I have just come back from a maker of plastic housings. They want to activate the surfaces of their parts with air plasma before gluing and printing. They ask for a three-axis benchtop gantry that moves a plasma torch over the work, complete with its generator and a hand-held teaching unit. We expect to sell about 200 a year.

**Work**
- 10 kg on the table, fixture included, standing 20 to 80 mm high.
- The nozzle must reach a field of 450 x 450 mm.
- Their fixtures have M4 screws on a 25 mm grid and two 5 mm pins 100 mm apart.

**Treatment**
- A track at least 30 mm wide at 10 mm stand-off, without gaps at 150 mm/s.
- Moves between parts at 400 mm/s, picked up at 3 m/s².
- Path within 0.5 mm, also after a torch has been taken off and refitted.

**Site**
- Everything, hoses included, goes into their extracted and interlocked cabinet. It is 1,200 mm wide, 1,100 deep and 950 high inside.
- Two people lift it in, so 55 kg in all at most.
- 230 V mains, rated input 1,350 W, of which 1,000 W is for the plasma.
- Air comes by a 6 mm hose. The torch works at 0.2 MPa.
- Indoors, two shifts, some dust, and ozone near the torch.

**Safety**
- The emergency stop must take power from the drives and the arc, whatever the software does.
- The torch must not sink when power fails.

The maker is a machine builder with its own machining, sheet-metal and assembly shops. It has outside suppliers for profiles, castings, mouldings, coatings, circuit boards and standard motion, electrical and air parts.

The designer's answer:

**What the field and the payload ask of the layout**

Ten kilograms of work and a 450 mm field allow two layouts. The work can stand still under a travelling bridge, or a table can carry it under a fixed one. A travelling bridge would move columns, beam and X drive (about 10 kg) plus the Z unit and torch (about 7 kg), and would need driving at both feet. A table and saddle of 1.5 kg with 10 kg on top make 11.5 kg on one drive. I take the fixed bridge. Its price is depth: 500 of travel plus a 150 table sweeps 650, which a 788 deep base covers.

X and Y travel 500 and Z travels 100. The nozzle tip then ranges from 9 to 109 above the table, so 80 of work plus 10 of stand-off fits.

**A wide track from a small jet**

A fixed 4.2 mm jet would need over a hundred passes to cover 450 mm. Instead the nozzle spins, with its outlet tilted 30 degrees. The outlet starts on the axis 21 above the tip, so 10 below the tip the jet runs on a radius of (21 + 10) x tan 30 = 18. That gives a track about 36 wide. At 2,500 rpm and 150 mm/s the head advances 3.6 mm a turn, less than the jet's width.

Rotor, barrel and nozzle turn together. The electrode stands still in an alumina tube that reaches down into the nozzle, so the high voltage needs no sliding contact. A carbon brush takes the return current off a slip ring, to spare the bearings. The arc strikes over (11 - 6.5) / 2 = 2.25 mm between nozzle bore and electrode. A 25 W motor at 5,000 rpm drives the rotor through 24 and 48 teeth. That gives 25 W / 262 rad/s, or about 0.095 N m.

**Belts, and what each axis has to push**

A screw of 10 mm lead would turn at 2,400 rpm for 400 mm/s, where a stepper has little torque left. A 20-tooth belt pulley of 3 mm pitch moves 60 mm a turn and needs 400 rpm. A full step is 60 / 200 = 0.3 mm, and microstepping divides it further, which suits a 0.5 mm path. All three axes use the same pulley, idler, tensioner and belt clamp.

| Axis | Needed | Available at 500 mm/s (estimate) |
|---|---|---|
| Y | 11.5 kg x 3 m/s² + 10 N drag = 45 N | 90 N |
| X | 6.8 kg x 3 m/s² + 20 N drag, with chain and conduit = 40 N | 90 N |
| Z, at the top | 32 N weight - 1 N spring + 3.3 kg x 3 m/s² + 10 N drag = 51 N | 70 N |

Two springs of 0.164 N/mm stretch by 102 at the bottom of the stroke and carry 33 N there, but almost nothing at the top. The Z motor therefore has a power-off brake. Its 1 N m on a 9.55 mm radius holds 105 N.

**Guides and frame**

Y and X run on pairs of 12 mm miniature rails, 60 apart, with two long blocks on each. A 100 N load at the table's side edge, 97 off centre, adds 100 x 97 / 60 / 2 = 81 N to a block. The slide and torch, taken at the torch's axis 168 ahead of the X rails, add 32 x 168 / 60 / 2 = 45 N. Both are small beside such a block's rating of about 3.7 kN (typical catalogue value), even with 82 N more at the table's corner and 28 N of weight. Z uses 9 mm rails.

Base sides, columns and beam are extruded 6063. Welded steel with the same walls would weigh 2.9 times as much, and the mass limit leaves only 5 kg to spare. It would also need its rail seats machined after welding. A profile brings T-slots, screw ports, grooves and ledges with it, and at 200 machines a year one column section serves 400 columns. The rail seats and shoulders are then milled in one set-up. The columns stand outside the base and leave 650 clear between them. The beam is hollow: rails in front, motor in the rear chamber. A crowned cover closes its front, and the saddle's arms pass over and under that cover.

**Making the rest**

- Saddles, slide, table and torch flanges are milled from 6061, because they need flat machined seats, threads and, in some, dowel holes.
- Caps, hatches, deck, floor and generator case are laser-cut sheet, some of it folded.
- Rotor, barrel and nozzle are turned stainless steel with pilots beside their M24 x 1 threads, so the threads don't set the alignment.
- The generator's front is moulded in ABS V0. It has many openings and board bosses, and all of them lie along one draw.
- Guides, motors, inverter, transformer, drag chain, pendant and air parts are bought.

**Refitting the torch without teaching again**

Tool plate, bracket and torch are each located by two dowels. One sits in a reamed hole, the other in a slot 1 mm longer than it is wide that points at the first. The pair always goes in, and still returns to the same place within the pins' play, at most 0.008; what tilt adds at the nozzle is to be tested. The two torch dowels are tapped for a puller.

**Power, stop and cables**

The mushroom has two contacts. The first drops two relays in series that feed the three drivers, and the Z brake with them. With one relay alone, a welded contact would keep the drives live. The second runs through the link cable into the generator's 24 V, and opens the arc contactor and the spin motor's supply. Neither goes through software.

X and Z leads climb the left column, and Z's go on through a drag chain on the beam. High voltage, return, earth, air, spin motor and sensor leads share one 24 mm conduit. It arches over the torch, is clipped to the Z unit and hangs behind the bridge.

**Order of assembly and service**

Base frame, floor with electrics, fascia and rear panel come first. The Y unit follows on its dowels, then the left column, the X unit and the right column. The Z unit and the torch are joined on the bench and screwed to the saddle together. Two deck panels slide in last, so the plugs of motion card and drivers are reached from above. Hatches open to the X motor and to the X and Y tensioners. Nozzle and barrel unscrew with spanners, and the electrode comes out from below with a box spanner.

**Check against the brief**

The model that follows doesn't have the conduit's new way, the arc's second contactor, the safety relay with its guided contacts, the interlock's wiring, the stiffer beam cover, the drivers' lower current and the Z driver's buffer yet. Each of them holds up its release.

- Field 450 x 450: the nozzle reaches 500 x 500, from 221 in front of the table's centre to 279 behind it. Missed for a single load that fills the field, because the conduit limits its depth to about 320 in one setting. The conduit has to come down at a column, with its bow above the work; its length and its drag on X have to be worked out.
- Work 20 to 80 high: met, nozzle 9 to 109 above the table.
- 10 kg: the guides carry it, with 191 N on the worst block against 3.7 kN; the Y drive is to be tested.
- 400 mm/s at 3 m/s²: to be tested; the estimates leave margin on all axes, but have to be worked out again for the drivers' lower current.
- Track 30 wide: met, about 36. No gaps at 150 mm/s: met on paper, with 3.6 of advance a turn against a 4.2 jet, as long as the motor holds its speed under load; to be tested. A ring treats its edges longer than its middle, so evenness is to be tested.
- Path within 0.5 mm, and after refitting: to be tested. There are no encoders, so a lost step shows only at the next homing.
- Fixture grid and pins: met, with M4 threads 25 apart and two 5 mm holes 100 apart.
- Cabinet: about 1,000 of 1,200 wide from generator to pendant holder, and 821 of 950 high with Z on its upper stops: met. Depth is about 970 of 1,100 from the pendant's plug to the conduit's bow; the bow's swing is to be tested. The door's interlock has no connection to the stop yet. It has to open both circuits, and the buyer must be asked which contacts it offers.
- 55 kg: estimated at 50, to be weighed.
- 230 V: met, all mains parts are rated for it. 1,350 W input: missed on paper at full load. 1,000 W for the plasma and about 300 W at 24 V leave 50 W. Supplies of 88% efficiency (typical value) lose 41 W of that, and 9 W is too little for inverter and transformer. The drivers' current has to be set lower, and the axes' forces worked out again.
- Air, 6 mm hose and 0.2 MPa: fittings met, with a 6 mm push-in valve and a regulator for 0.05 to 0.5 MPa; flow to be tested.
- Stop: missed for the arc if its single contactor welds, as the inverter then stays on the mains. Neither contact of the mushroom depends on software, and the drives lose power even if one of their two relays welds, but that first weld goes unnoticed. The inverter needs a second contactor in series, and both pairs need guided contacts and a safety relay that refuses a reset if one sticks. Where these sit clear of the inverter's cooling air, and how the link cable reports the contactors' state, has to be worked out.
- No sinking: the brake holds 105 N against 32 N. How far the torch drops before the brake closes is to be tested, since drivers and brake lose power together. Near the top, up to 32 N weight - 1 N spring = 31 N pull it down until then, as the drag can't be counted on, so this is missed. A bought capacitor buffer has to feed the Z driver until the brake has closed, and run empty right after, so that the stop still takes its power; its size follows from the brake's measured closing time.
- Two shifts, dust and ozone: life to be tested. The toothed belt in the torch is polyurethane, because ozone ages rubber; how it stands the torch's heat is to be tested.

**Weak spots**

- The conduit hangs behind the table's path. Work that overhangs the table's rear edge by more than about 25 may touch it at the rear end of travel. One piece deeper than about 320 then can't be treated up to its front edge in one setting.
- The nozzle tip is 124 below the lower bearing, on bearings only 26 apart. Run-out and balance need testing at full speed.
- The beam cover is soft in the middle; a light push brings it onto the saddle. Its ribs clear that by only 2, so it needs a stiffer section, still to be worked out.
- Wipers and covers are the only seals against dust. How often the guides need cleaning and grease has to be settled before release.

design.py (build123d, millimetres) builds the pieces and their assembly, and ends with product, the parts list, where each made piece names the folder of its shop programs. Its other words: bodies: what moves as one, the first standing still; joins: how the copies of a body hold; joints: a tree, each at 0 in the pose drawn; stops: copies that meet at the end of a range; loops: pins that close a linkage; couples: gears, screws, belts and cables; springs: their two ends; cables: drawn only; order: each copy with the way it comes from, and how far; show: about six seconds of the product at work; carries: the load of its use; yearly: how many are made in a year; spec: the ratings, loads, sizes and flows of such a product; drives: what moves each axis; tools: tool points with their payload. Part 1 of 5:

FILE: design.py
"""Three-axis benchtop plasma treatment gantry with rotary torch, generator and teach pendant."""

import math
from collections import defaultdict
from typing import NamedTuple

from build123d import *


UP, DOWN, RIGHT, LEFT, BACK, FRONT = (0, 0, 1), (0, 0, -1), (1, 0, 0), (-1, 0, 0), (0, 1, 0), (0, -1, 0)
BOTH = (-1, 1)
HERE = Location()
CUT = Mode.SUBTRACT

# ---------------------------------------------------------------- Standard parts
CAP, BUTTON, SUNK, GRUB = "ISO4762", "ISO7380", "ISO10642", "ISO4026"
SCREW_WORD = {CAP: "Cap screw", BUTTON: "Button screw", SUNK: "Countersunk screw", GRUB: "Set screw"}
PITCH = {3: 0.5, 4: 0.7, 5: 0.8, 6: 1, 8: 1.25}
CLEARANCE = {3: 3.4, 4: 4.5, 5: 5.5, 6: 6.6, 8: 9}
COUNTERBORE = {3: 6.2, 4: 7.8, 5: 9.5, 6: 11}
CAP_HEAD = {3: (5.5, 2.5), 4: (7, 3), 5: (8.5, 4), 6: (10, 5)}  # diameter, key
SMALL_KEY = {3: 2, 4: 2.5, 5: 3}
CLINCH = {3: (4.2, 6.3, 1.5), 4: (5.4, 7.9, 2)}  # shank, body, height
INSERT_D, INSERT_L = 4, 6
BEARING_685 = (5, 6.9, 11, 5)  # bore, inner ring, outside, width
BEARING_6805 = (25, 28.8, 37, 7)
TOOTHED_T, WASHER_T, WAVE_T = 0.5, 0.8, 0.5
LEAD_IN = 0.5


def facing(way, points):
    """Places at the points, with z along way."""
    return [Plane(Vector(p), z_dir=way).location for p in points]


def polar(r, angle, z=0):
    return (r * math.cos(math.radians(angle)), r * math.sin(math.radians(angle)), z)


def square(dx, dy, z=0, x=0, y=0):
    """The corners of a hole pattern dx by dy."""
    return [(x + i * dx / 2, y + j * dy / 2, z) for i in BOTH for j in BOTH]


class Screws(NamedTuple):
    """A pattern of like screws; grip runs from the head's seat to the start of the thread."""
    kind: str
    d: int
    length: int
    grip: float
    places: list

    @property
    def name(self):
        return f"{SCREW_WORD[self.kind]} M{self.d}x{self.length}"

    def at(self, *frames):
        return self._replace(places=[frame * place for frame in frames for place in self.places])

    def within(self, frame):
        return self.at(frame.inverse())


class Dowels(NamedTuple):
    """m6 pins in holes reamed H7; each place lies on the joint, with z out of the piece that the pin is pressed into."""
    d: int
    length: int
    pressed: float
    places: list
    kind: str = "ISO2338"

    at, within = Screws.at, Screws.within

    @property
    def name(self):
        return f"Dowel {self.d}x{self.length}"

    @property
    def first(self):
        return self._replace(places=self.places[:1])


EARTH_SCREW = Screws(BUTTON, 4, 6, TOOTHED_T + WASHER_T, [Pos(0, 0, TOOTHED_T + WASHER_T)])  # in a bare thread


# ---------------------------------------------------------------- Base
WIDTH, DEPTH, HEIGHT = 730, 788, 652
SHEET, THIN_PLATE, PLATE, WALL = 1.5, 2, 3, 3
DOWEL_FLOAT = 1  # the first dowel of a pair goes into a reamed hole, the second into a slot that is so much longer than wide
FOOT_D, FOOT_H = 30, 15
BASE_W, BASE_TOP = 650, 135
NOSE_Y, SIDE_FRONT, SIDE_REAR = -DEPTH / 2, -337, 390
SIDE_W = 25
SIDE_X = BASE_W / 2 - SIDE_W
SIDE_SLOTS_Z, TOP_SLOT_X = (33, 117), 11.5
SLOT_MOUTH, SLOT_LIP, SLOT_W, SLOT_DEPTH = 6.2, 1.8, 11, 6  # T-slot for slot 6 nuts
LEDGE_W, LEDGE_T = 24, 5  # carries floor and feet
SIDE_PORTS = [(6.5, 52), (6.5, 98)]
FLOOR_TOP = FOOT_H + SHEET
DECK_TOP = 133
DECK_UNDER = DECK_TOP - SHEET
GROOVE_W, GROOVE_DEPTH, DECK_PLAY = 2, 3, 0.6  # holds the deck's edges
DECK_SEAM, DECK_GAP, DECK_REACH = 150, 0.5, GROOVE_DEPTH - DECK_PLAY  # beyond each seam a panel slides out to the rear
DECK_PANEL_W = SIDE_X + DECK_REACH - DECK_SEAM - DECK_GAP
DECK_PANELS_AT = [Pos(hand * (DECK_SEAM + DECK_GAP + DECK_PANEL_W / 2), 0, 0) for hand in BOTH]
DECK_FLANGE_W, DECK_FLANGE_Z = 120, 90  # laps over the rear panel
DECK_SCREWS = Screws(BUTTON, 4, 8, TOOTHED_T + 2 * SHEET, facing(BACK, [(x, SIDE_REAR + 2 * SHEET + TOOTHED_T, DECK_FLANGE_Z + 8) for x in (-40, 40)]))
MEMBER_W, MEMBER_H, MEMBERS_Y = 30, 25, range(-306, SIDE_REAR, 227)
RISER_HOLE_D, RISER_HOLE_Z = 25, 75  # cable way into the left column
SNAP_PLAY, SNAP_BARB, SNAP_RAMP, SNAP_FINGER = 0.2, 0.4, 3.5, (5, 14)  # catches of the cable bushes and conduit glands; a bush's finger: width, length
FLOOR_FLANGE = 16
SIDE_AT = {hand: Pos(hand * SIDE_X, 0, 0) for hand in BOTH}
MEMBERS_AT = [Pos(0, y, DECK_UNDER) for y in MEMBERS_Y]
FEET_AT = facing(DOWN, square(2 * SIDE_X - 26, 620, FOOT_H, y=30))
MEMBER_SCREWS = {hand: Screws(CAP, 5, 16, WALL, facing((hand, 0, 0), [(hand * (SIDE_X + WALL), y, SIDE_SLOTS_Z[1] - DECK_UNDER) for y in (-7, 7)])) for hand in BOTH}
FLOOR_SCREWS = Screws(BUTTON, 4, 8, SHEET, facing(DOWN, [(hand * (SIDE_X - 13), y, FOOT_H) for hand in BOTH for y in (-320, -88, 144, 376)]))
REAR_SCREWS = Screws(BUTTON, 5, 12, SHEET, facing(BACK, [(hand * (SIDE_X + x), SIDE_REAR + SHEET, z) for hand in BOTH for x, z in SIDE_PORTS]))

# Fascia: a 45 degree slope, a nose, and a lower face set back under it
SLOPE, NOSE_UNDER, NOSE_STEP = 42, 70, 12
FASCIA_OUTLINE = [(SIDE_FRONT, BASE_TOP), (NOSE_Y + SLOPE, BASE_TOP), (NOSE_Y, BASE_TOP - SLOPE), (NOSE_Y, NOSE_UNDER),
                  (NOSE_Y + NOSE_STEP, NOSE_UNDER), (NOSE_Y + NOSE_STEP, FOOT_H), (SIDE_FRONT, FOOT_H)]
FASCIA_PORTS = [((-347, 128.5), -90), ((-387.5, 76.5), 45), ((-375.5, 21), 45)]  # centre, way that it opens
FASCIA_LAP = 20
SLOPE_AT = Pos(0, NOSE_Y + SLOPE / 2, BASE_TOP - SLOPE / 2) * Rot(45, 0, 0)
CONTROL_X, CONTROL_PITCH = 110, 50
BUTTONS_AT = [SLOPE_AT * Pos(CONTROL_X + k * CONTROL_PITCH, 0) for k in (0, 1, 3)]
STOP_AT = SLOPE_AT * Pos(CONTROL_X + 2 * CONTROL_PITCH, 0)
BUTTON_D, STOP_D, SOCKET_D, PANEL_PLAY = 19, 22, 12, 0.3  # 22.3 hole to IEC 60947-5-1
LOWER_FACE_AT = Pos(0, NOSE_Y + NOSE_STEP, 37) * Rot(90, 0, 0)
ROCKER_AT, ROCKER_CUT = LOWER_FACE_AT * Pos(242, 0), (28, 22)  # KCD4 rocker
DSUB_AT, DSUB_CUT = LOWER_FACE_AT * Pos(-246, 0), (20, 11.5)  # DE-9 socket
DSUB_SCREWS = Screws(BUTTON, 3, 5, 1, facing(UP, [(x, 0, 1) for x in (-12.5, 12.5)]))
FASCIA_SCREWS = {hand: Screws(BUTTON, 4, 12, PLATE, facing((hand, 0, 0), [(hand * (BASE_W / 2 + PLATE), *p) for p, _ in FASCIA_PORTS])) for hand in BOTH}
LAP_SCREWS = {hand: Screws(BUTTON, 5, 8, PLATE, facing((hand, 0, 0), [(hand * (BASE_W / 2 + PLATE), SIDE_FRONT + FASCIA_LAP / 2, z) for z in SIDE_SLOTS_Z])) for hand in BOTH}
FASCIA_CAP_AT = {hand: Pos(hand * (BASE_W + PLATE) / 2, 0, 0) for hand in BOTH}

# Electrics in the base: card and drivers lie under the left deck panel, relays and mains under the right
SUPPLY_AT, FILTER_AT = Pos(150, 170, FLOOR_TOP), Pos(240, 290, FLOOR_TOP)
RELAYS_AT = [Pos(175, y, FLOOR_TOP) for y in (-25, -150)]  # in series: one welded contact doesn't keep the drives live
DRIVERS_AT = [Pos(-190, y, FLOOR_TOP) for y in (5, 135, 265)]
EARTH_AT, DECK_EARTH_AT = Pos(190, 340, FOOT_H), facing(DOWN, [(45, 230, DECK_TOP)])[0]
SIDE_EARTHS_AT = [Pos(hand * (SIDE_X - 13), 305, FLOOR_TOP + LEDGE_T) for hand in BOTH]
BOARD_T, BOARD_CORNER, STANDOFF_L = 1.6, 2, 8
CARD_SIZE, CARD_AT = (150, 100), Pos(-220, -190, FOOT_H + STANDOFF_L) * Rot(0, 0, -90)
CARD_SCREWS = Screws(CAP, 3, 6, BOARD_T, facing(UP, square(CARD_SIZE[0] - 10, CARD_SIZE[1] - 10, BOARD_T) + [(0, s * (CARD_SIZE[1] / 2 - 5), BOARD_T) for s in BOTH]))
CARD_PLUGS = {"y step": (-55, 42), "x step": (-35, 42), "z step": (-15, 42), "relay": (16, 42), "plasma": (34, 42), "power": (52, 42), "brake": (66, -12),
              "y home": (-66, 24), "x home": (-66, 12), "z home": (-66, 0), "serial": (-52, -42), "pendant": (-22, -42),
              "start": (13, -42), "reset": (27, -42), "stop": (41, -42), "pause": (55, -42)}
SUPPLY_SCREWS = Screws(BUTTON, 4, 6, SHEET, facing(DOWN, square(50, 150, -SHEET)))
DRIVER_SCREWS = Screws(BUTTON, 4, 8, 3 + SHEET, facing(UP, [(0, y, 3) for y in (-56, 56)]))
EAR_SCREWS = Screws(BUTTON, 4, 6, 1.5 + SHEET, facing(UP, [(0, y, 1.5) for y in (-32, 32)]))


def rear_wall(x, y, z):
    """A place on a rear wall, z outward and y up."""
    return Plane((x, y, z), x_dir=LEFT, z_dir=BACK).location


INLET_AT, FAN_AT, LINK_AT = (rear_wall(x, SIDE_REAR + SHEET, 68) for x in (240, -110, -230))
REAR_EARTH_AT = facing(FRONT, [(170, SIDE_REAR + SHEET, 60)])[0]
FASCIA_EARTH = Screws(BUTTON, 4, 12, WALL, facing(DOWN, [(190, -350, FOOT_H)]))
INLET_CUT = (27.5, 31.5)  # IEC 60320 C14 inlet with fuse drawer
INLET_SCREWS = Screws(BUTTON, 3, 8, 3 + SHEET, facing(UP, [(x, 0, 3) for x in (-19, 19)]))
CLIP_W, CLIP_T, CLIP_SPAN, CLIP_LIFT = 12, 1.5, 40, 4  # the conduit runs along the clip's y, and its foot holds it clear of the metal
CLIP_SCREWS = Screws(BUTTON, 3, 8, CLIP_T, facing(UP, [(s * CLIP_SPAN / 2, 0, CLIP_T) for s in BOTH]))
REAR_CLIP_AT = rear_wall(-15, SIDE_REAR + SHEET, 70) * Rot(0, 0, 45)
REAR_CLIP_NUTS = CLIP_SCREWS._replace(grip=CLIP_T + SHEET).at(REAR_CLIP_AT)
FAN_W, FAN_T = 60, 25
FAN_SCREWS = Screws(CAP, 4, 35, SHEET + FAN_T, facing(UP, square(50, 50)))

# ---------------------------------------------------------------- Belt axes
# Each axis has its own frame: x along the travel toward the motor, y across, z up from the web's face.
WEB = 6
CARRIAGE_Z = 13  # underside of each saddle
MOTOR_W, MOTOR_BOLTS, MOTOR_PILOT, MOTOR_FLANGE, SHAFT_D, SHAFT_L, SHAFT_FLAT = 57, 47.14, 38.1, 5, 8, 21, 3.5  # NEMA 23
LONG_MOTOR, SHORT_MOTOR, BRAKE_D, BRAKE_L = 76, 56, 50, 22
PILOT_BORE = MOTOR_PILOT + 0.1
TEETH, BELT_PITCH, BELT_W, BELT_BACK, BELT_Z = 20, 3, 9, 1.2, 3  # HTD 3M
PULLEY_R = TEETH * BELT_PITCH / math.tau - 0.38
DEGREES_PER_MM = 360 / (TEETH * BELT_PITCH)
PULLEY_GRUBS = Screws(GRUB, 3, 4, 0, [place for a in (0, 90) for place in facing(polar(1, a), [polar(SHAFT_FLAT + 4, a, -1)])])
OVERTRAVEL = 2  # from each end of the rated travel to the buffers
STOP_PIN, STOP_THREAD, STOP_SLEEVE, STOP_SLEEVE_Z = 10, 6, 20, (13.5, 19.5)  # the sleeves stand over the guide blocks and meet the saddle
BUFFER_D, BUFFER_H, BUFFER_Z = 10, 12, 18
SHOULDER_W, SHOULDER_H = 3, 1.5  # each rail is pushed against a milled shoulder
TENSIONER_X, TENSIONER_W, TENSIONER_T, TAKE_UP = (-7, 23), 24, 8, 6  # behind the web, from the idler's axis
TENSIONER_Z = -WEB - TENSIONER_T
JACK_X, JACK_W = (27, 35), 36
AXLE_SEAT, AXLE_COLLAR, IDLER_BEARING_Z, CLIP_Z = 6.5, 8, 3.5, 13.6
LOCK_SCREWS = Screws(CAP, 4, 14, TENSIONER_T, facing(DOWN, [(14, y, TENSIONER_Z) for y in (-6, 6)]))
JACK_BLOCK_SCREWS = Screws(CAP, 4, 14, TENSIONER_T, facing(DOWN, [(sum(JACK_X) / 2, y, TENSIONER_Z) for y in (-13, 13)]))
JACK_SCREW = Screws(GRUB, 4, JACK_X[1] - TENSIONER_X[1], 0, facing(RIGHT, [(JACK_X[1], 0, TENSIONER_Z + TENSIONER_T / 2)]))
# The toothed clamp lies in a U-shaped cap, whose set screws squeeze it onto the belt's ends
CLAMP_L, CLAMP_UNDER, CLAMP_BACK = 38, 2.8, 1
CLAMP_GROOVES, CLAMP_GROOVE_W, CLAMP_GROOVE_DEPTH = 12, 2, 1.3  # six teeth of each belt end
KEEPER_FLOOR, KEEPER_W, KEEPER_LEG = (0.8, 2.6), 5.6, (1.8, 6)
KEEPER_FACE = -PULLEY_R - BELT_BACK
FLAG_L, FLAG_T, FLAG_UNDER = 10.5, 2, 6.5  # cuts the beam at the end of the travel; on the buffers the clamp is 5.5 short of the switch
CLAMP_SCREWS = Screws(CAP, 3, 10, 3, facing(UP, [(x, -3.5, CARRIAGE_Z + 3) for x in (-8, 8)]))
KEEPER_SCREWS = Screws(CAP, 3, 10, 3, facing(UP, [(x, -13.2, CARRIAGE_Z + 3) for x in (-8, 8)]))
SQUEEZE_SCREWS = Screws(GRUB, 3, 5, 0, facing(BACK, [(x, KEEPER_LEG[1], BELT_Z + BELT_W / 2) for x in (-12, 12)]))
SWITCH_SCREWS = Screws(CAP, 3, 8, 3, facing(UP, [(7, y, 3) for y in (-3.5, 3.5)]))
SWITCH_LEAD = (0, -5.5)
RELIEF_X, RELIEF_W, RELIEF_DEPTH = 24, 28, 3.5  # lets a saddle run over the pulleys


class Guide(NamedTuple):
    """A pair of miniature rails with two blocks each."""
    name: str
    rail: tuple  # length, width, height
    pitch: int
    holes: int
    grip: float
    block: tuple  # length, width, height
    pattern: tuple
    gauge: float
    spacing: float
    seat: float
    thread: float  # depth in a block

    @property
    def shoulder(self):
        return (self.gauge + self.rail[1]) / 2

    @property
    def stations(self):
        return [(k - (self.holes - 1) / 2) * self.pitch for k in range(self.holes)]

    @property
    def rails_at(self):
        return [Pos(0, s * self.gauge / 2, self.seat) for s in BOTH]

    @property
    def blocks_at(self):
        return [Pos(p) for p in square(self.spacing, self.gauge, CARRIAGE_Z)]

    @property
    def rail_screws(self):
        used = [s * x for x in self.stations[:self.holes // 2:2] for s in BOTH]
        return Screws(CAP, 3, 8, self.grip, facing(UP, [(x, 0, self.grip) for x in used])).at(*self.rails_at)

    @property
    def block_screws(self):
        grip = 6.5 - self.thread
        return Screws(CAP, 3, 6, grip, facing(UP, square(*self.pattern, grip)))


MGN12 = Guide("12", (600, 12, 8), 25, 24, 3.5, (45.4, 27, 10), (20, 20), 60, 46, 0, 3.5)
MGN9 = Guide("9", (200, 9, 6.5), 20, 10, 3, (29, 20, 8), (10, 15), 53, 58, 3, 3)


class BeltAxis(NamedTuple):
    name: str
    on: str
    moves: str
    frame: Location
    guide: Guide
    travel: int
    now: int  # from the middle of the travel
    motor_x: int
    idler_x: int
    home: int  # the end that has the switch
    saddle: float  # its length

    @property
    def carriage(self):
        return self.frame * Pos(self.now, 0)

    @property
    def range(self):
        return [s * (self.travel / 2 + OVERTRAVEL) - self.now for s in BOTH]

    @property
    def reach(self):
        return self.travel / 2 + OVERTRAVEL + self.saddle / 2

    @property
    def clamp_at(self):
        """The clamp's flag points along its -x, to the switch."""
        return Rot(0, 0, 90 + 90 * self.home)

    @property
    def switch_at(self):
        return Rot(0, 0, 90 - 90 * self.home) * Pos(self.travel / 2 + CLAMP_L / 2 + FLAG_L, 0)

    @property
    def motor_screws(self):
        return Screws(CAP, 4, 10, MOTOR_FLANGE, facing(DOWN, square(MOTOR_BOLTS, MOTOR_BOLTS, -WEB - MOTOR_FLANGE, self.motor_x)))

    def stops_at(self, end):
        return [Pos(end * (self.reach + STOP_SLEEVE / 2), s * (self.guide.gauge / 2 - 1), self.guide.seat) for s in BOTH]


# Bridge
COLUMN_W, COLUMN_D, COLUMN_Y, COLUMN_SLOTS, COLUMN_BOLTS = (WIDTH - BASE_W) / 2 - PLATE, 108, 258, 72, 38
BEAM_Z, BEAM_H, BEAM_WALL = 490, 102, 4
BEAM_TOP = BEAM_Z + BEAM_H / 2
BEAM_FRONT, BEAM_MOUTH = 23, 91
BEAM_REAR = BEAM_FRONT - COLUMN_D + SHEET
X_WEB_Y = COLUMN_Y - COLUMN_D / 2 + BEAM_FRONT
Z_WEB_Y, Z_MIDDLE = X_WEB_Y - 55, 470
Y_MIDDLE, Z_W = 30, 97
Z_INSIDE = Z_W - 2 * WALL
X_SADDLE_L = Z_INSIDE - 0.1  # between the Z housing's rear legs, which are milled to size
Y_SADDLE_L, SLIDE_L = 140, 88
Y = BeltAxis("y", "frame", "table", Plane((0, Y_MIDDLE, DECK_TOP + WEB), BACK, UP).location, MGN12, 500, -250, 294, -310.5, -1, Y_SADDLE_L)
X = BeltAxis("x", "frame", "saddle", Plane((0, X_WEB_Y, BEAM_Z), RIGHT, FRONT).location, MGN12, 500, -10, Y.motor_x, Y.idler_x, -1, X_SADDLE_L)
Z = BeltAxis("z", "saddle", "slide", Plane((X.now, Z_WEB_Y, Z_MIDDLE), UP, FRONT).location, MGN9, 100, 45, 140, -92.5, 1, SLIDE_L)

# Y bed, cover, saddle and table
BED_W, BED_X = 120, (SIDE_FRONT + THIN_PLATE - Y_MIDDLE, SIDE_REAR - Y_MIDDLE)
BED_PORT, Y_COVER_PORT = (47, 0), (55.5, 17)
Y_COVER_TOP, Y_COVER_T, Y_SKIRT = 23, 2.5, 12.5
Y_SADDLE_T, RISER_Y, RISER_TOP = 6, (62, 78), 26
DIP_Y, DIP_Z = (44.5, 49.5), (5, 11)  # the saddle passes under the cover's skirt
TABLE_L, TABLE_W, TABLE_T, FIXTURE_GRID = 150, 195, 8, 25
BED_SCREWS = Screws(SUNK, 5, 20, WEB + SHEET, facing(UP, [(x, 0, WEB + SHEET) for x in (-16, 16)]))
BED_DOWELS = Dowels(5, 16, 9.5, [HERE])  # in the first and the last cross member
FIXTURE_DOWELS = Dowels(5, 16, TABLE_T, facing(UP, [(0, s * 2 * FIXTURE_GRID, RISER_TOP + TABLE_T) for s in BOTH]))  # holes for a fixture's pins
TABLE_SCREWS = Screws(SUNK, 5, 20, TABLE_T, facing(UP, square(56, sum(RISER_Y), RISER_TOP + TABLE_T)))
Y_CAPS_AT = [Pos(BED_X[0], 0) * Rot(0, 0, 180), Pos(BED_X[1], 0)]
Y_CAP_SCREWS = Screws(BUTTON, 4, 12, THIN_PLATE, facing(RIGHT, [(THIN_PLATE, s * BED_PORT[0], BED_PORT[1]) for s in BOTH]))
Y_COVER_SCREWS = Screws(BUTTON, 3, 8, THIN_PLATE, facing(RIGHT, [(THIN_PLATE, s * Y_COVER_PORT[0], Y_COVER_PORT[1]) for s in BOTH]))

# Columns, beam, cover and X saddle
COLUMNS_AT = [Pos(hand * BASE_W / 2, COLUMN_Y, 0) * Rot(0, 0, 90 - 90 * hand) for hand in BOTH]
COLUMN_PORT, BEAM_PORT_Y, BEAM_DOWEL_Y = (COLUMN_W / 2, 47.5), 42, 44
COLUMN_TOP = BEAM_TOP - THIN_PLATE  # the cap lies level with the beam, for the chain to run onto
COLUMN_DOWELS = Dowels(5, 30, SIDE_W, facing(RIGHT, [(0, y, RISER_HOLE_Z) for y in (-21, 21)]))
BEAM_DOWELS = Dowels(4, 12, 8, facing(RIGHT, [(0, 0, BEAM_Z + s * BEAM_DOWEL_Y) for s in BOTH]))
COLUMN_SCREWS = Screws(CAP, 5, 8, WALL, facing(RIGHT, [(WALL, s * COLUMN_BOLTS / 2, z) for s in BOTH for z in SIDE_SLOTS_Z]))
BEAM_SCREWS = Screws(CAP, 6, 20, WALL, facing(RIGHT, [(WALL, s * COLUMN_BOLTS / 2, BEAM_Z + t * BEAM_PORT_Y) for s in BOTH for t in BOTH]))
END_CAP_PITCH = 80
END_CAP_SCREWS = Screws(SUNK, 3, 6, PLATE, facing(RIGHT, [(COLUMN_W + PLATE, s * END_CAP_PITCH / 2, BEAM_Z + t * END_CAP_PITCH / 2) for t in BOTH for s in BOTH]))
COLUMN_CAP_SCREWS = Screws(BUTTON, 4, 12, THIN_PLATE, facing(UP, [(COLUMN_PORT[0], s * COLUMN_PORT[1], BEAM_TOP) for s in BOTH]))
X_COVER_H, X_COVER_EDGE, X_COVER_CROWN, X_COVER_RIB = 78, 3.5, 7, 15.5
X_COVER_SCREWS = Screws(BUTTON, 3, 8, 5, facing(UP, square(712, 2 * X_COVER_RIB, BEAM_FRONT + 5)))
HATCH_L, HATCH_W, HATCH_NOTCH = 110, 88, (100, 66)  # reach motor and tensioner from behind
HATCHES_AT = [Pos(s * (BASE_W - HATCH_L - 1) / 2, 0, BEAM_REAR - SHEET) for s in BOTH]
HATCH_SCREWS = Screws(BUTTON, 3, 5, SHEET, facing(DOWN, square(90, 78)))
FLOOR_HATCH_AT = Pos(0, -270, FOOT_H - SHEET) * Rot(0, 0, 90)  # a third hatch, under Y's tensioner
FLOOR_HATCH_SCREWS = HATCH_SCREWS._replace(length=6, grip=2 * SHEET).at(FLOOR_HATCH_AT)
ARM_Y, ARM_NECK, ARM_HEAD, ARM_STEP = 40.2, 44.8, 51, BEAM_FRONT + 1.5  # the arms pass over and under the cover
ARM_TOP = X_WEB_Y - Z_WEB_Y - WEB
SADDLE_T = 8
GROMMET_AT, GROMMET_HOLE = Pos(-295, 295, BEAM_TOP), 20

# Z housing, slide, tool plate and springs
Z_REAR, Z_FRONT, Z_CAP_T = -23, 36, 6
Z_ENDS = (-Z.reach - BUFFER_H, HEIGHT - Z_CAP_T - Z_MIDDLE)
Z_PORT, Z_RIB_W, Z_COVER_W = (39, -2), 12, 73
Z_BUFFERS_AT = facing(RIGHT, [(Z_ENDS[0], s * MGN9.gauge / 2, BUFFER_Z) for s in BOTH])
Z_EARTH_AT = facing(DOWN, [(101, 14, -WEB)])[0]
Z_SIDE_SCREWS = {s: Screws(BUTTON, 4, 12, WALL, facing((0, s, 0), [(BEAM_Z - Z_MIDDLE + t * 46.5, s * Z_W / 2, -15) for t in BOTH])) for s in BOTH}
Z_CAP_SCREWS = {s: Screws(SUNK, 4, 16, Z_CAP_T, facing((s, 0, 0), [(x + s * Z_CAP_T, t * Z_PORT[0], Z_PORT[1]) for t in BOTH])) for s, x in zip(BOTH, Z_ENDS)}
Z_COVER_SCREWS = Screws(BUTTON, 3, 8, THIN_PLATE, facing(UP, [(x + s * Z_CAP_T / 2, y, Z_FRONT + THIN_PLATE) for s, x in zip(BOTH, Z_ENDS) for y in (-10, 10)]))
BOX_BOTTOM, BOX_REAR = 93, -88
BOX_SCREWS = {s: Screws(BUTTON, 3, 8, WALL + SHEET, facing((0, s, 0), [(x, s * Z_W / 2, -16) for x in (108, 166)])) for s in BOTH}
SLIDE_RIB_Y, SLIDE_TOP = (37.5, 44.5), 41
TOOL_PLATE_X, TOOL_PLATE_W, TOOL_PLATE_T, TOOL_PITCH = (-110, 45), 96, 8, 36
TOOL_FACE, TOOL_ROW = SLIDE_TOP + TOOL_PLATE_T, sum(SLIDE_RIB_Y) / 2
TOOL_SCREWS = Screws(CAP, 4, 16, TOOL_PLATE_T, facing(UP, [(k * TOOL_PITCH, s * TOOL_ROW, TOOL_FACE) for k in (-1, 0, 1) for s in BOTH]))
TOOL_DOWELS = Dowels(4, 16, 8, facing(UP, [(s * TOOL_PITCH / 2, -TOOL_ROW, SLIDE_TOP) for s in BOTH]))
# 0.164 N/mm each; 17.7 N on the lower buffers stresses the hooks to 910 MPa, 41% of the wire's strength
SPRING_D, SPRING_WIRE, SPRING_COILS, SPRING_FREE, SPRING_SPAN = 10, 1, 85, 103, 110
POST_NECK, SHORT_POST, LONG_POST = 3, 7.5, 28.5  # heights to the hook's groove
SPRING_L = SPRING_SPAN + POST_NECK + SPRING_WIRE  # each hook lies round its post's neck
LOWER_POSTS_AT = [Pos(47, 43, TOOL_FACE), Pos(13, -8, CARRIAGE_Z + SADDLE_T)]  # the second lies under the cover
UPPER_POSTS_AT = [Pos(Z.now + SPRING_SPAN, 0, SHORT_POST - LONG_POST) * place for place in LOWER_POSTS_AT]
HANGER_W, HANGER_D = 10, 18
HANGER_SCREWS = Screws(CAP, 3, 12, Z_CAP_T, facing(LEFT, [(Z_ENDS[1], UPPER_POSTS_AT[0].position.Y - 1, UPPER_POSTS_AT[0].position.Z - z) for z in (4.5, 13.5)]))

CAP_NECK, CAP_TAIL = (-8, 24), (-153, -137)  # the top cap reaches over the chain's cables and carries the conduit's clip
TOP_CLIP_AT = rear_wall(X.now + 17, Z_WEB_Y - CAP_TAIL[0], HEIGHT - Z_CAP_T / 2)
CABLE_NOTCH = (17, 39, 163)  # from the chain into the motor box

# Drag chain: 16 links lie on the beam, five stand in the bend and seven run back to the Z unit, of which the travel uses up 5.3
LINK_PITCH, LINK_H, LINK_W, CHAIN_Y, CHAIN_START = 25, 18, 38, 282, -195
LINK_TURN, LINK_LIMIT, LINK_SAG = 30, 38, 1  # in the bend; on the lugs at R38; backward
LINK_ANGLES = [0] * 16 + list(range(LINK_TURN, 180, LINK_TURN)) + [180] * 7
FIRST_BENT = LINK_ANGLES.index(LINK_TURN) + 1
FIRST_LIFTING = FIRST_BENT - 5
CHAIN_PINS = [Vector(CHAIN_START, CHAIN_Y, BEAM_TOP + LINK_H / 2)]
for link_angle in LINK_ANGLES:
    CHAIN_PINS.append(CHAIN_PINS[-1] + Vector(LINK_PITCH, 0, 0).rotate(Axis.Y, -link_angle))
LINKS_AT = [Pos(pin) * Rot(0, -angle, 0) for pin, angle in zip(CHAIN_PINS, LINK_ANGLES)]
CHAIN_SCREWS = Screws(BUTTON, 3, 8, 2, facing(UP, [(-21, y, 2 - LINK_H / 2) for y in (-12, 12)]))
SHELF_L, SHELF_Y = 41, (-34, -8)

# ---------------------------------------------------------------- Torch, about its axis from the lower flange's underside
TORCH_AT = Pos(X.now, Z_WEB_Y - 113, 419)
FLANGE_W, FLANGE_T, TAIL_W, TAIL_END = 82, 12, 60, 63.5
BODY_W, BODY_D, BODY_CORNER, BODY_L, HOOD_L, LID_T = 74, 80, 10, 88, 50, 6
UPPER_FLANGE_Z = FLANGE_T + BODY_L
HOOD_Z = UPPER_FLANGE_Z + FLANGE_T
TORCH_TOP = HOOD_Z + HOOD_L + LID_T
BODY_PORTS = [((32, 0), 180), ((-32, 0), 0), ((0, 35), -90), ((0, -35), 90)]
BODY_LUGS, BODY_LUG = [(-29, -32), (-29, 32)], 4  # filled corners for the dowels that put both flanges on one axis
BODY_DOWELS = [Dowels(3, 12, 6, facing(way, [(*p, z) for p in BODY_LUGS])) for way, z in ((DOWN, FLANGE_T), (UP, UPPER_FLANGE_Z))]
WINDOW, WINDOW_DEPTH, WINDOW_Z, NAME_PLATE_W = (36, 44), 10, HOOD_Z / 2, 52  # service window under the front plate
BRACKET_X = [TORCH_AT.position.Z + z - Z_MIDDLE - Z.now for z in (FLANGE_T, UPPER_FLANGE_Z)]
BRACKET_H, BRACKET_FLOOR, BRACKET_END = 23, 4, 14
BRACKET_SCREWS = Screws(CAP, 4, 10, BRACKET_FLOOR, facing(UP, [(x, s * y, TOOL_FACE + BRACKET_FLOOR) for x, y in ((-2 * TOOL_PITCH, TOOL_ROW), (-20, 14)) for s in BOTH]))
BRACKET_DOWELS = Dowels(4, 12, TOOL_PLATE_T, facing(UP, [(x, 0, TOOL_FACE) for x in (-62, -18)]))
TAIL_Y, TAIL_DOWEL_DEPTH = 52, 9
TAIL_DOWELS = Dowels(6, 20, FLANGE_T, facing(DOWN, [(x, TAIL_Y, UPPER_FLANGE_Z) for x in (-24, 24)]), "ISO8735")  # go in from above, and are tapped for a puller
TAIL_SCREWS = {s: Screws(CAP, 5, 16, 6.5, facing((0, 0, s), [(x, TAIL_Y, z + s * 6.5) for x in (-14, 14)])) for s, z in zip(BOTH, (FLANGE_T, UPPER_FLANGE_Z))}
BODY_SCREWS = Screws(CAP, 4, 16, 7.5, facing(DOWN, [(*p, FLANGE_T - 7.5) for p, _ in BODY_PORTS]))
FLANGE_SCREWS = Screws(CAP, 4, 16, 7.5, facing(UP, [(*p, UPPER_FLANGE_Z + 7.5) for p, _ in BODY_PORTS[2:]]))
LID_SCREWS = Screws(CAP, 4, 60, HOOD_L + 2, facing(UP, [(*p, HOOD_Z + HOOD_L + 2) for p, _ in BODY_PORTS[:2]]))
FRONT_SCREWS = Screws(BUTTON, 3, 8, SHEET, facing(FRONT, [(x, -BODY_D / 2 - SHEET, z) for x in (-20, 20) for z in (FLANGE_T / 2, HOOD_Z - FLANGE_T / 2)]))
COLLAR_D, COLLAR_L, COLLAR_SPIGOT, COLLAR_LIP, COLLAR_EDGE = 56, 23, 42, 31, 1
BARREL_D, BARREL_Z, BARREL_EDGE = 30, (-117, -31), 0.3
# Both ends of the barrel have a pilot and M24 x 1, and are tightened to 15 N m on anti-seize paste; the drive's 0.2 N m turns them tighter
BARREL_THREAD, THREAD_L, BARREL_TAPPED = 24, 16, 18
PILOT_D, PILOT_L, PILOT_PLAY = 25, 4, 0.04
SPANNER, ROTOR_FLATS, BARREL_FLATS = 27, (BARREL_Z[1], -COLLAR_L - 1), (-62, -52)
NOZZLE_D, NOZZLE_L = 44, 25
NOZZLE_BORE, NOZZLE_ROOM = 11, 19  # the arc strikes at about 8 kV over the 2.25 between this bore and the electrode
OUTLET_D, OUTLET_TILT, OUTLET_Z = 4.2, 30, -121
NOZZLE_TIP = BARREL_Z[0] - NOZZLE_L
NOZZLE_MOUTH, NOZZLE_MOUTH_L = 18, 4  # takes the end of the ceramic tube
NOZZLE_PIN, NOZZLE_PINS_AT = (3.2, 4), facing(DOWN, [(0, y, NOZZLE_TIP) for y in (-16, 16)])  # for a face spanner
RELIEF_D, RELIEF_L = 22.4, 2  # behind each M24 thread
# Spindle, spin drive and electrode
BEARINGS_Z = (-21, 5)
ROTOR_BORE, ROTOR_SHOULDER, ROTOR_NECK, ROTOR_TOP = 17.5, 28.6, 24, 48
BUSH_D, BUSH_L, BUSH_PLAY = 19, 15, 0.05  # runs dry: centres the ceramic tube in the rotor's nose, and seals by its gap
ROTOR_TIP = BARREL_Z[1] - THREAD_L
RING_D, RING_TOP, MAGNET_Z, BRUSH_Z = 33, 33, 20.5, 30
SPIN_ANGLE, SPIN_CENTRES, SPIN_TEETH, SPIN_PITCH, SPIN_BELT_Z = 50, 28, (48, 24), 2, 40.5
SPIN_R = [n * SPIN_PITCH / math.tau - 0.25 for n in SPIN_TEETH]
SPIN_AT = Rot(0, 0, SPIN_ANGLE) * Pos(SPIN_CENTRES, 0)
SPIN_SHAFT, SPIN_PILOT, SPIN_MOTOR_D, SPIN_MOTOR_L = 4, 10, 28, 36
BOLT_R, PILLAR_L = 24.5, 40
RETAINER_TOP = FLANGE_T + THIN_PLATE
MOTOR_PLATE_Z = RETAINER_TOP + PILLAR_L
COLLAR_SCREWS = Screws(CAP, 3, 20, RETAINER_TOP, facing(UP, [polar(BOLT_R, SPIN_ANGLE + a, RETAINER_TOP) for a in (0, 120, 240)]))
PILLARS_AT = facing(UP, [polar(BOLT_R, SPIN_ANGLE + a, RETAINER_TOP) for a in (60, 180, 300)])
PILLAR_SCREWS = Screws(CAP, 3, 8, THIN_PLATE, [place * Pos(0, 0, PILLAR_L + THIN_PLATE) for place in PILLARS_AT])
SPIN_MOTOR_AT = SPIN_AT * Pos(0, 0, MOTOR_PLATE_Z + THIN_PLATE)
SPIN_SCREWS = Screws(CAP, 3, 6, THIN_PLATE, facing(DOWN, [(0, y, -THIN_PLATE) for y in (-9.5, 9.5)]))
SPIN_GRUBS = [Screws(GRUB, 3, 4, 0, [place for a in (0, 90) for place in facing(polar(1, a), [polar(d / 2 + 4, a, 3)])]) for d in (ROTOR_NECK, SPIN_SHAFT)]
MAGNETS_AT = [place for a in (0, 120, 240) for place in facing(polar(1, a), [polar(RING_D / 2 - 2.2, a, MAGNET_Z)])]
POST_AT, POST_X, POST_W, POST_TOP = Rot(0, 0, -45), (29, 37), 17, 38
POST_SCREWS = Screws(CAP, 3, 12, 7.5, facing(DOWN, [(sum(POST_X) / 2, y, FLANGE_T - 7.5) for y in (-5.5, 5.5)]))
BRUSH_AT, HALL_AT = facing(RIGHT, [(RING_D / 2, 0, z) for z in (BRUSH_Z, MAGNET_Z)])
HALL_GAP, HALL_END = 1, 24  # a lock nut on the post's back keeps the gap
HALL_NUT_AT = Plane((POST_X[1], 0, MAGNET_Z), x_dir=BACK, z_dir=RIGHT).location
TUBE_D, TUBE_BORE, TUBE_Z = 16, 11, (-103, 110)  # encloses all that is live, down into the nozzle
TUBE_MOUTH, TUBE_STEP = 12.5, -75
HEAD_SPIGOT, HEAD_FLANGE, HEAD_FLANGE_T, HEAD_BOSS, HEAD_Z, HEAD_ROOM = 24, 42, 5, 26, (90, 148), (10.5, 127)
# The terminal lies at the bottom of a well and the boss is ribbed: 55 of creepage to the clamp ring, where 10 kV asks for 50
WELL_D, WELL_Z, POCKET_Z, RIB_ROOT, RIB_GROOVES, RIB_GROOVE_W = 15, 138, 133, 20, (130.5, 135), 2.5
TERMINAL, TERMINAL_PLAY = (14, 8, 3), 0.2  # length, width, corner
TUBE_SEAL, STEM_SEAL, SEAL_SQUEEZE = (11, 1.5), (3, 1), 0.8  # O-rings: bore, cord
CLAMP_RING_Z = HOOD_Z + HEAD_FLANGE_T
HEAD_GRIP = HEAD_FLANGE_T + THIN_PLATE + WAVE_T
HEAD_SCREWS = Screws(CAP, 3, 16, HEAD_GRIP, facing(UP, [polar(17, a, HOOD_Z + HEAD_GRIP) for a in (90, 210, 330)]))
ELBOW_FLAT, ELBOW_AT = 10, Plane((0, 1 - HEAD_BOSS / 2, 124.5), x_dir=UP, z_dir=FRONT).location
WIRE_WAY, WIRE_WAY_D = (-22, 22), 13
TORCH_EARTH_AT = Pos(22, 24, HOOD_Z)
TERMINAL_Z = (POCKET_Z + 2 * WAVE_T, POCKET_Z + 6)
STEM_D, STEM_TOP, STEM_L, STEM_THREADS = 3, 143, 230, (10, 12)  # at the top, at the electrode
STEM_SLOT = (0.6, 1)  # width, depth: a screwdriver turns or holds the stem from the well
SWIRL_T, SWIRL_R, SWIRL_HOLE, SWIRL_TILT = 6, 4.2, 1.8, 25
SWIRL_HOLES = [Rot(0, 0, a) * Pos(SWIRL_R, 0, TUBE_STEP - SWIRL_T / 2) * Rot(SWIRL_TILT, 0, 0) for a in range(0, 360, 60)]
ELECTRODE_D, ELECTRODE_L, ELECTRODE_KEY, ELECTRODE_KEY_Z = 6.5, 32, 7, (-15, -7)  # a box spanner reaches its hexagon inside the tube
CONDUIT_D, CONDUIT_ROOT, CONDUIT_BORE, CONDUIT_RIB = 24, 21, 18, 6
GLAND_THREAD, GLAND_SEAT = 25, 10  # M25 x 1.5
ARCH_RISE, ARCH_R, ARCH_SWEEP, ARCH_SWING = 66, 139, 120, 3.5
ARCH_AT = TORCH_AT * Pos(0, 0, TORCH_TOP + GLAND_SEAT) * Rot(0, 0, -ARCH_SWING)

# ---------------------------------------------------------------- Pendant, from the middle of its back's lower edge
PENDANT_AT = Pos(-88, 10, 190) * Rot(90, 0, 0)
PENDANT_T, PENDANT_H, GRIP_W, HEAD_W, WAIST = 24, 190, 70, 98, (92, 114)
BOW_W, BOW_H, BOW_BAR, BOW_Z = 62, 24, 7, (6, 14)
KEY_PITCH, KEYPAD_Y, SCREEN, SCREEN_Y = (14, 11.5), 68, (62, 44), 148
HOOK_T, HOOK_H, HOOK_BAR, HOOK_LIP, HOOK_ROOT, HOOK_KNEE = 5, 20, 5, 3, Z_WEB_Y + 22, Z_WEB_Y - 30
HOOK_SEAT = PENDANT_AT.position.Z + PENDANT_H + BOW_H - BOW_BAR
HOOK_AT = Pos(X.now - Z_W / 2, HOOK_KNEE, HOOK_SEAT)
HOOK_SCREWS = Screws(BUTTON, 3, 8, HOOK_T, facing(LEFT, [(-HOOK_T, y, z) for y in (22, 45) for z in (0, 10)]))
BOW_SEAT = (HOOK_AT.inverse() * PENDANT_AT * Pos(0, 0, sum(BOW_Z) / 2)).position
HOOK_BEND = Vector(-HOOK_T / 2, 0)
HOOK_ARM = Vector(BOW_SEAT.X, BOW_SEAT.Y) - HOOK_BEND
HOOK_NOTCH_AT = Plane(HOOK_BEND + HOOK_ARM, x_dir=HOOK_ARM, z_dir=UP).location
SLEEVE_X, SLEEVE_T, SLEEVE_GRIP = (-51, -23), 1.2, 0.1  # covers the hook's edges under the pendant's lead
PENDANT_PLUG_AT = PENDANT_AT * Pos(-30, 130, -8) * Rot(90, 0, 0)
# For a run the pendant hangs out of the work's way, in a holder on the right column
HOLDER_AT = Plane((WIDTH / 2, COLUMN_Y, BEAM_Z - END_CAP_PITCH / 2), x_dir=BACK, z_dir=RIGHT).location
HOLDER_BAR, HOLDER_W, HOLDER_DROP, HOLDER_REACH, HOLDER_LIP = (92, 14), 16, 30, 20, 9
HOLDER_SCREWS = Screws(BUTTON, 3, 8, SHEET + PLATE, facing(UP, [(s * END_CAP_PITCH / 2, 0, SHEET) for s in BOTH]))

# ---------------------------------------------------------------- Generator, from the bench under the middle of its face
GENERATOR_AT = Pos(-505, -206, 0)
BEZEL_W, BEZEL_D, BEZEL_Z, CHIN_Z, CHIN_BACK, RECESS = 192, 64, (12, 245), 84, 12, 0.8
BEZEL_WALL, DRAFT, BOSS_ROOT = 2.7, 1, 4.3
CASE_W, CASE_TOP, CASE_REAR = 186, 242, 233
CASE_LAP, TONGUE_L, BEZEL_GRIP = (102, 122), 16, 4.4  # the hood laps over the chassis; tongues of both reach into the bezel
CASE_INSIDE = CASE_W / 2 - SHEET
RETURN_L, RETURN_Z = 18, (127, 232)  # the rear wall's side and top flanges
GRILLE, GRILLE_PITCH, GRILLE_HOLE = (19, 7), (8.7, 6), 2.5


def panel(x, z):
    """A place on the generator's control panel, z outward and y up."""
    return Pos(x, RECESS, z) * Rot(90, 0, 0)


PANEL_COLUMN, PANEL_ROW = 54, 127
DISPLAY_AT, GAUGE_AT, REGULATOR_AT = panel(0, 200), panel(-PANEL_COLUMN, 168), panel(-PANEL_COLUMN, PANEL_ROW)
KNOB_AT, SELECTOR_AT, LAMPS_AT = panel(0, 161), panel(0, PANEL_ROW), [panel(PANEL_COLUMN, 172), panel(PANEL_COLUMN, PANEL_ROW)]
DISPLAY_CUT, GAUGE_CUT = (54, 28), (25, 25)
# Inside and behind
CONTROL_SIZE, CONTROL_AT = (130, 44), rear_wall(0, 30, 211)
CONTROL_SCREWS = Screws(CAP, 3, 6, BOARD_T, facing(UP, square(100, 34, BOARD_T)))
CONTROL_PLUGS = {"lamps": (-34, -16), "knobs": (-13, -16), "pressure": (4, -16), "valve": (17, -16), "torch": (34, -16),
                 "power": (-37, 16), "inverter": (-20, 16), "display": (2, 16), "link": (35, 16), "contactor": (59, 16)}
CASE_FEET_AT = facing(DOWN, square(136, 124, FOOT_H, y=150))
TRANSFORMER_AT, INVERTER_AT, CASE_EARTH_AT = Pos(-46, 148, FLOOR_TOP), Pos(44, 148, FLOOR_TOP), Pos(0, 214, FOOT_H)
HOOD_EARTH_AT = facing(RIGHT, [(-CASE_W / 2, 130, 222)])[0]
CONTACTOR_AT = Plane((SHEET - CASE_INSIDE, 83, 62), x_dir=BACK, z_dir=RIGHT).location
CONTACTOR_SCREWS = Screws(BUTTON, 4, 8, 1.5 + SHEET, facing(DOWN, [(0, y, -SHEET) for y in (-32, 32)]))
MODULE_SCREWS = Screws(BUTTON, 4, 8, SHEET, facing(DOWN, square(44, 64, -SHEET)))
CASE_FAN_AT, CASE_INLET_AT, AUXILIARY_AT = rear_wall(44, CASE_REAR, 70), rear_wall(50, CASE_REAR, 208), rear_wall(40, CASE_REAR, 150)
CASE_GLAND_AT, VALVE_AT, CASE_LINK_AT = rear_wall(-56, CASE_REAR, 135), rear_wall(-50, CASE_REAR, 200), rear_wall(-5, CASE_REAR, 208)
CASE_SWITCH_AT, CASE_SWITCH_CUT = rear_wall(-16, CASE_REAR, 176), (19.2, 13)
WALL_SCREWS = Screws(BUTTON, 3, 5, SHEET, facing(UP, [(x, 0, 0) for x in (-14, 14)]))
HOOD_SCREW_PLACES = [(y, sum(CASE_LAP) / 2) for y in (85, 205)] + [(CASE_REAR - 12, z) for z in (145, 220)]
HOOD_SCREWS = {s: Screws(BUTTON, 3, 6, 2 * SHEET, facing((s, 0, 0), [(s * CASE_W / 2, y, z) for y, z in HOOD_SCREW_PLACES])) for s in BOTH}
BEZEL_SCREWS = {s: Screws(BUTTON, 3, 8, BEZEL_GRIP, facing((s, 0, 0), [(s * (CASE_INSIDE + BEZEL_GRIP), BEZEL_D - TONGUE_L / 2, z) for z in (135, 215)])) for s in BOTH}
CHIN_SCREWS = Screws(BUTTON, 3, 8, BEZEL_GRIP, facing(DOWN, [(x, BEZEL_D - TONGUE_L / 2, FLOOR_TOP - BEZEL_GRIP) for x in (-60, 60)]))
HANDLE_AT, HANDLE_L, HANDLE_W, HANDLE_H = Pos(0, 125, CASE_TOP), 110, 19, 22
HANDLE_SCREWS = Screws(BUTTON, 5, 12, SHEET, facing(DOWN, [(0, y, -SHEET) for y in (-46, 46)]))
CONDUIT_TAIL = [(0, 0, 0), (0, 75, 0), (-12, 90, 92), (38, 10, 136), (180, 10, 64), (180, 290, -8)]
TAIL_AT = GENERATOR_AT * Pos(CASE_GLAND_AT.position) * Pos(0, GLAND_SEAT, 0)


# ================================================================ Features
def block(x0, x1, y0, y1, z0, z1, mode=Mode.ADD):
    with Locations(((x0 + x1) / 2, (y0 + y1) / 2, (z0 + z1) / 2)):
        Box(abs(x1 - x0), abs(y1 - y0), abs(z1 - z0), mode=mode)


def disc(d, z0, z1, mode=Mode.ADD, places=(HERE,)):
    with Locations(*[place * Pos(0, 0, (z0 + z1) / 2) for place in places]):
        Cylinder(d / 2, abs(z1 - z0), mode=mode)


def pad(length, width, r, z0, z1, mode=Mode.ADD, place=HERE):
    """A rectangle with round corners, raised or sunk."""
    with BuildSketch(Plane(place * Pos(0, 0, z0))) as outline:
        RectangleRounded(length, width, r)
    extrude(outline.sketch, z1 - z0, mode=mode)


def hexagon(flats, z0, z1, mode=Mode.ADD):
    with BuildSketch(Plane.XY.offset(z0)) as outline:
        RegularPolygon(flats / 2, 6, major_radius=False)
    extrude(outline.sketch, z1 - z0, mode=mode)


def turned(profile, mode=Mode.ADD):
    """Revolves (radius, z) corners about z."""
    with BuildSketch(Plane.XZ) as half:
        outline_of(profile)
    revolve(half.sketch, Axis.Z, mode=mode)


def holes(places, d, depth):
    disc(d, -depth, 0, CUT, places)


def clearance(row, sink=0, depth=None):
    """Clearance holes for a screw pattern, countersunk or counterbored by sink."""
    holes(row.places, CLEARANCE[row.d], depth or row.grip)
    if sink:
        disc(COUNTERBORE[row.d], 0, sink, CUT, row.places)
    if row.kind == SUNK:
        with Locations(*row.places):
            Cone(row.d / 2, 1.12 * row.d, 0.62 * row.d, align=(Align.CENTER, Align.CENTER, Align.MAX), mode=CUT)


def tapped(row, through=None, port=False):
    """Threads for a screw pattern: through a wall, along a screw port, or blind with the tap drill's run-on."""
    end = row.grip + (through or math.ceil(row.length - row.grip + 2 * PITCH[row.d]))
    disc(row.d, -end, -row.grip, CUT, row.places)
    if not (through or port):
        disc(row.d - PITCH[row.d], -end - 3 * PITCH[row.d], -end, CUT, row.places)


def dowel_seats(row):
    holes(row.places, row.d, row.pressed)


def dowel_holes(row, through=None):
    """The holes in the piece that slides onto the pins."""
    disc(row.d, 0, through or row.length - row.pressed + 1, CUT, row.places)


def dowel_hole_and_slot(row, depth):
    """The first pin locates the piece; the second only clocks it, in a slot that points at the first."""
    first, second = row.places
    dowel_holes(row.first, depth)
    with BuildSketch(Plane(second.position, second.position - first.position, Plane(second).z_dir)) as slot:
        SlotCenterToCenter(DOWEL_FLOAT, row.d)
    extrude(slot.sketch, depth, mode=CUT)

def spanner_flats(z0, z1):
    for s in BOTH:
        block(-BARREL_D, BARREL_D, s * SPANNER / 2, s * BARREL_D, z0, z1, CUT)


def clinch_holes(row):
    holes(row.places, CLINCH[row.d][0], row.grip)


def outline_of(corners, mode=Mode.ADD):
    area = sum(a[0] * b[1] - b[0] * a[1] for a, b in zip(corners, corners[1:] + corners[:1]))
    Polygon(*(corners if area > 0 else corners[::-1]), align=None, mode=mode)


def strip(x0, x1, y0, y1, mode=Mode.ADD):
    with Locations(((x0 + x1) / 2, (y0 + y1) / 2)):
        Rectangle(abs(x1 - x0), abs(y1 - y0), mode=mode)


def t_slot(mouth, angle):
    """A T-slot that opens toward angle."""
    with Locations(Pos(*mouth) * Rot(0, 0, angle)):
        strip(-SLOT_LIP, 0, -SLOT_MOUTH / 2, SLOT_MOUTH / 2, CUT)
        strip(-SLOT_DEPTH, -SLOT_LIP, -SLOT_W / 2, SLOT_W / 2, CUT)


def screw_port(centre, d, angle):
    """An extruded screw port at the tap's core size, open toward angle."""
    with Locations(Pos(*centre) * Rot(0, 0, angle)):
        Circle(d / 2 + 2 if d < 5 else d - 0.4)
        Circle((d - PITCH[d]) / 2, mode=CUT)
        outline_of([(0, -0.15 * d), (d + 1, -0.4 * d), (d + 1, 0.4 * d), (0, 0.15 * d)], CUT)


def corners_at(sketch, points):
    return [v for v in sketch.vertices() if any(math.dist((v.X, v.Y), p) < 0.01 for p in points)]


def folded(plane, corners, thickness, width):
    """Sheet along a middle line, with an inside radius of one thickness at each corner."""
    with BuildSketch(plane) as section:
        with BuildLine():
            FilletPolyline(*corners, radius=1.5 * thickness)
        trace(line_width=thickness)
    extrude(section.sketch, width, dir=plane.z_dir)


def along_x(section, x0, x1):
    extrude(Plane.YZ.offset(x0) * section, x1 - x0, dir=RIGHT)


def rail_shoulders(guide):
    for s in BOTH:
        strip(s * guide.shoulder, s * (guide.shoulder + SHOULDER_W), 0, guide.seat + SHOULDER_H)


def drive_holes(axis, ends=BOTH):
    """All that rails, motor, tensioner, home switch and stops need in an axis' web"""
    under_rail = WEB + axis.guide.seat
    tapped(axis.guide.rail_screws, under_rail)
    tapped(axis.motor_screws, under_rail)
    holes([Pos(axis.motor_x, 0)], PILOT_BORE, WEB)
    with BuildSketch(Pos(axis.idler_x, 0)) as slot:
        SlotCenterToCenter(TAKE_UP, AXLE_COLLAR + 0.4)
    extrude(slot.sketch, -WEB, mode=CUT)
    for row in (LOCK_SCREWS, JACK_BLOCK_SCREWS):
        tapped(row.at(Pos(axis.idler_x, 0)), WEB)
    tapped(SWITCH_SCREWS.at(axis.switch_at), WEB)
    holes([axis.switch_at * Pos(*SWITCH_LEAD)], CLEARANCE[4], WEB)
    holes([place for end in ends for place in axis.stops_at(end)], STOP_THREAD, under_rail)


def carriage_holes(axis, depth=RELIEF_DEPTH):
    """Screw holes for blocks and belt clamp, and the reliefs that pass over the pulleys"""
    for row in (axis.guide.block_screws.at(*axis.guide.blocks_at), CLAMP_SCREWS.at(axis.clamp_at), KEEPER_SCREWS.at(axis.clamp_at)):
        clearance(row, ARM_TOP)
    for s in BOTH:
        pad(axis.saddle, RELIEF_W, 8, CARRIAGE_Z, CARRIAGE_Z + depth, CUT, Pos(s * (RELIEF_X + axis.saddle / 2), 0))


def fan_holes(place):
    clearance(FAN_SCREWS.at(place))
    with BuildSketch(Plane(place)) as grille:
        for k in range(-3, 4):
            with Locations((0, 7 * k)):
                SlotOverall(2 * round(math.sqrt(27 ** 2 - (7 * k) ** 2)), 4)
    extrude(grille.sketch, -SHEET, mode=CUT)


def inlet_holes(place):
    pad(*INLET_CUT, 1, -SHEET, 0, CUT, place)
    clearance(INLET_SCREWS.at(place))


# ================================================================ Base
def side_section():
    low, high = SIDE_SLOTS_Z
    behind = SIDE_W - SLOT_DEPTH - 2.5
    with BuildSketch() as section:
        strip(0, SIDE_W, FOOT_H, BASE_TOP)
        fillet(section.vertices().group_by(Axis.X)[-1], 3)
        room = [(WALL, FOOT_H + WALL), (SIDE_W - WALL, FOOT_H + WALL), (SIDE_W - WALL, low - 8), (behind, low - 8), (behind, low + 8), (SIDE_W - WALL, low + 8),
                (SIDE_W - WALL, high - 8), (behind, high - 8), (behind, BASE_TOP - 8.5), (WALL, BASE_TOP - 8.5)]
        outline_of(room, CUT)
        fillet(corners_at(section, room), 1)
        strip(-LEDGE_W, 0, FLOOR_TOP, FLOOR_TOP + LEDGE_T)
        strip(0, GROOVE_DEPTH, DECK_UNDER, DECK_UNDER + GROOVE_W, CUT)
        t_slot((TOP_SLOT_X, BASE_TOP), 90)
        for z in SIDE_SLOTS_Z:
            t_slot((SIDE_W, z), 0)
        for port in SIDE_PORTS:
            screw_port(port, 5, 0)
    return section.sketch


def make_right_side():
    with BuildPart() as side:
        extrude(Plane.XZ.offset(-SIDE_REAR) * side_section(), SIDE_REAR - SIDE_FRONT, dir=FRONT)
        clearance(MEMBER_SCREWS[1].at(*MEMBERS_AT).within(SIDE_AT[1]), SIDE_W)
        tapped(FLOOR_SCREWS.within(SIDE_AT[1]), LEDGE_T)
        holes([SIDE_AT[1].inverse() * foot for foot in FEET_AT], 8, SHEET + LEDGE_T)
        tapped(REAR_SCREWS.within(SIDE_AT[1]), port=True)
        tapped(EARTH_SCREW.at(SIDE_EARTHS_AT[1]).within(SIDE_AT[1]), LEDGE_T)
        dowel_seats(COLUMN_DOWELS.at(COLUMNS_AT[1]).within(SIDE_AT[1]))
    return side.part


def make_left_side():
    mirrored = mirror(make_right_side(), Plane.YZ)
    with BuildPart() as side:
        add(mirrored)
        holes(facing(RIGHT, [(0, COLUMN_Y, RISER_HOLE_Z)]), RISER_HOLE_D, SIDE_W)
    return side.part


def make_cross_member():
    with BuildPart() as member:
        block(-SIDE_X, SIDE_X, -MEMBER_W / 2, MEMBER_W / 2, -MEMBER_H, 0)
        for row in (*MEMBER_SCREWS.values(), BED_SCREWS):
            tapped(row)
        dowel_seats(BED_DOWELS)
    return member.part


def make_floor():
    middle, half, flange = FOOT_H + SHEET / 2, SIDE_X - 0.5, SIDE_X - LEDGE_W - 2
    front, rear, top = SIDE_FRONT + 1, SIDE_REAR - 1, FOOT_H + FLOOR_FLANGE
    with BuildPart() as floor:
        folded(Plane.YZ.offset(-flange), [(front, top), (front, middle), (rear, middle), (rear, top)], SHEET, 2 * flange)
        block(-half, half, front + 4, rear - 4, FOOT_H, FLOOR_TOP)
        clearance(FLOOR_SCREWS)
        clearance(SUPPLY_SCREWS.at(SUPPLY_AT))
        holes(FEET_AT, CLEARANCE[8], SHEET)
        clinch_holes(DRIVER_SCREWS.at(*DRIVERS_AT))
        clinch_holes(EAR_SCREWS.at(FILTER_AT, *RELAYS_AT))
        holes(CARD_SCREWS.at(CARD_AT).places, CLINCH[3][0], BOARD_T + STANDOFF_L)
        disc(4, 0, SHEET, CUT, [EARTH_AT])
        pad(*HATCH_NOTCH, 6, SHEET, 2 * SHEET, CUT, FLOOR_HATCH_AT)
        clinch_holes(FLOOR_HATCH_SCREWS)
        with BuildSketch(Pos(-106, -190, FOOT_H)):  # air inlet
            with GridLocations(10, 60, 12, 2):
                SlotOverall(50, 4, rotation=90)
        extrude(amount=SHEET, mode=CUT)
    return floor.part


def make_deck():
    with BuildPart() as deck:
        block(-DECK_SEAM, DECK_SEAM, SIDE_FRONT - DECK_REACH, SIDE_REAR, DECK_UNDER, DECK_TOP)
        pad(MOTOR_W + 7, MOTOR_W + 17, 3, DECK_UNDER, DECK_TOP, CUT, Pos(0, Y_MIDDLE + Y.motor_x - 5))
        pad(JACK_W + 8, 76, 3, DECK_UNDER, DECK_TOP, CUT, Pos(0, Y_MIDDLE + Y.idler_x + 24))
        holes(BED_SCREWS.at(*MEMBERS_AT).places, CLEARANCE[5], BED_SCREWS.grip)
        disc(CLEARANCE[5], 0, SHEET, CUT, BED_DOWELS.at(MEMBERS_AT[0], MEMBERS_AT[-1]).places)
        disc(4, 0, SHEET, CUT, [DECK_EARTH_AT])
    return deck.part
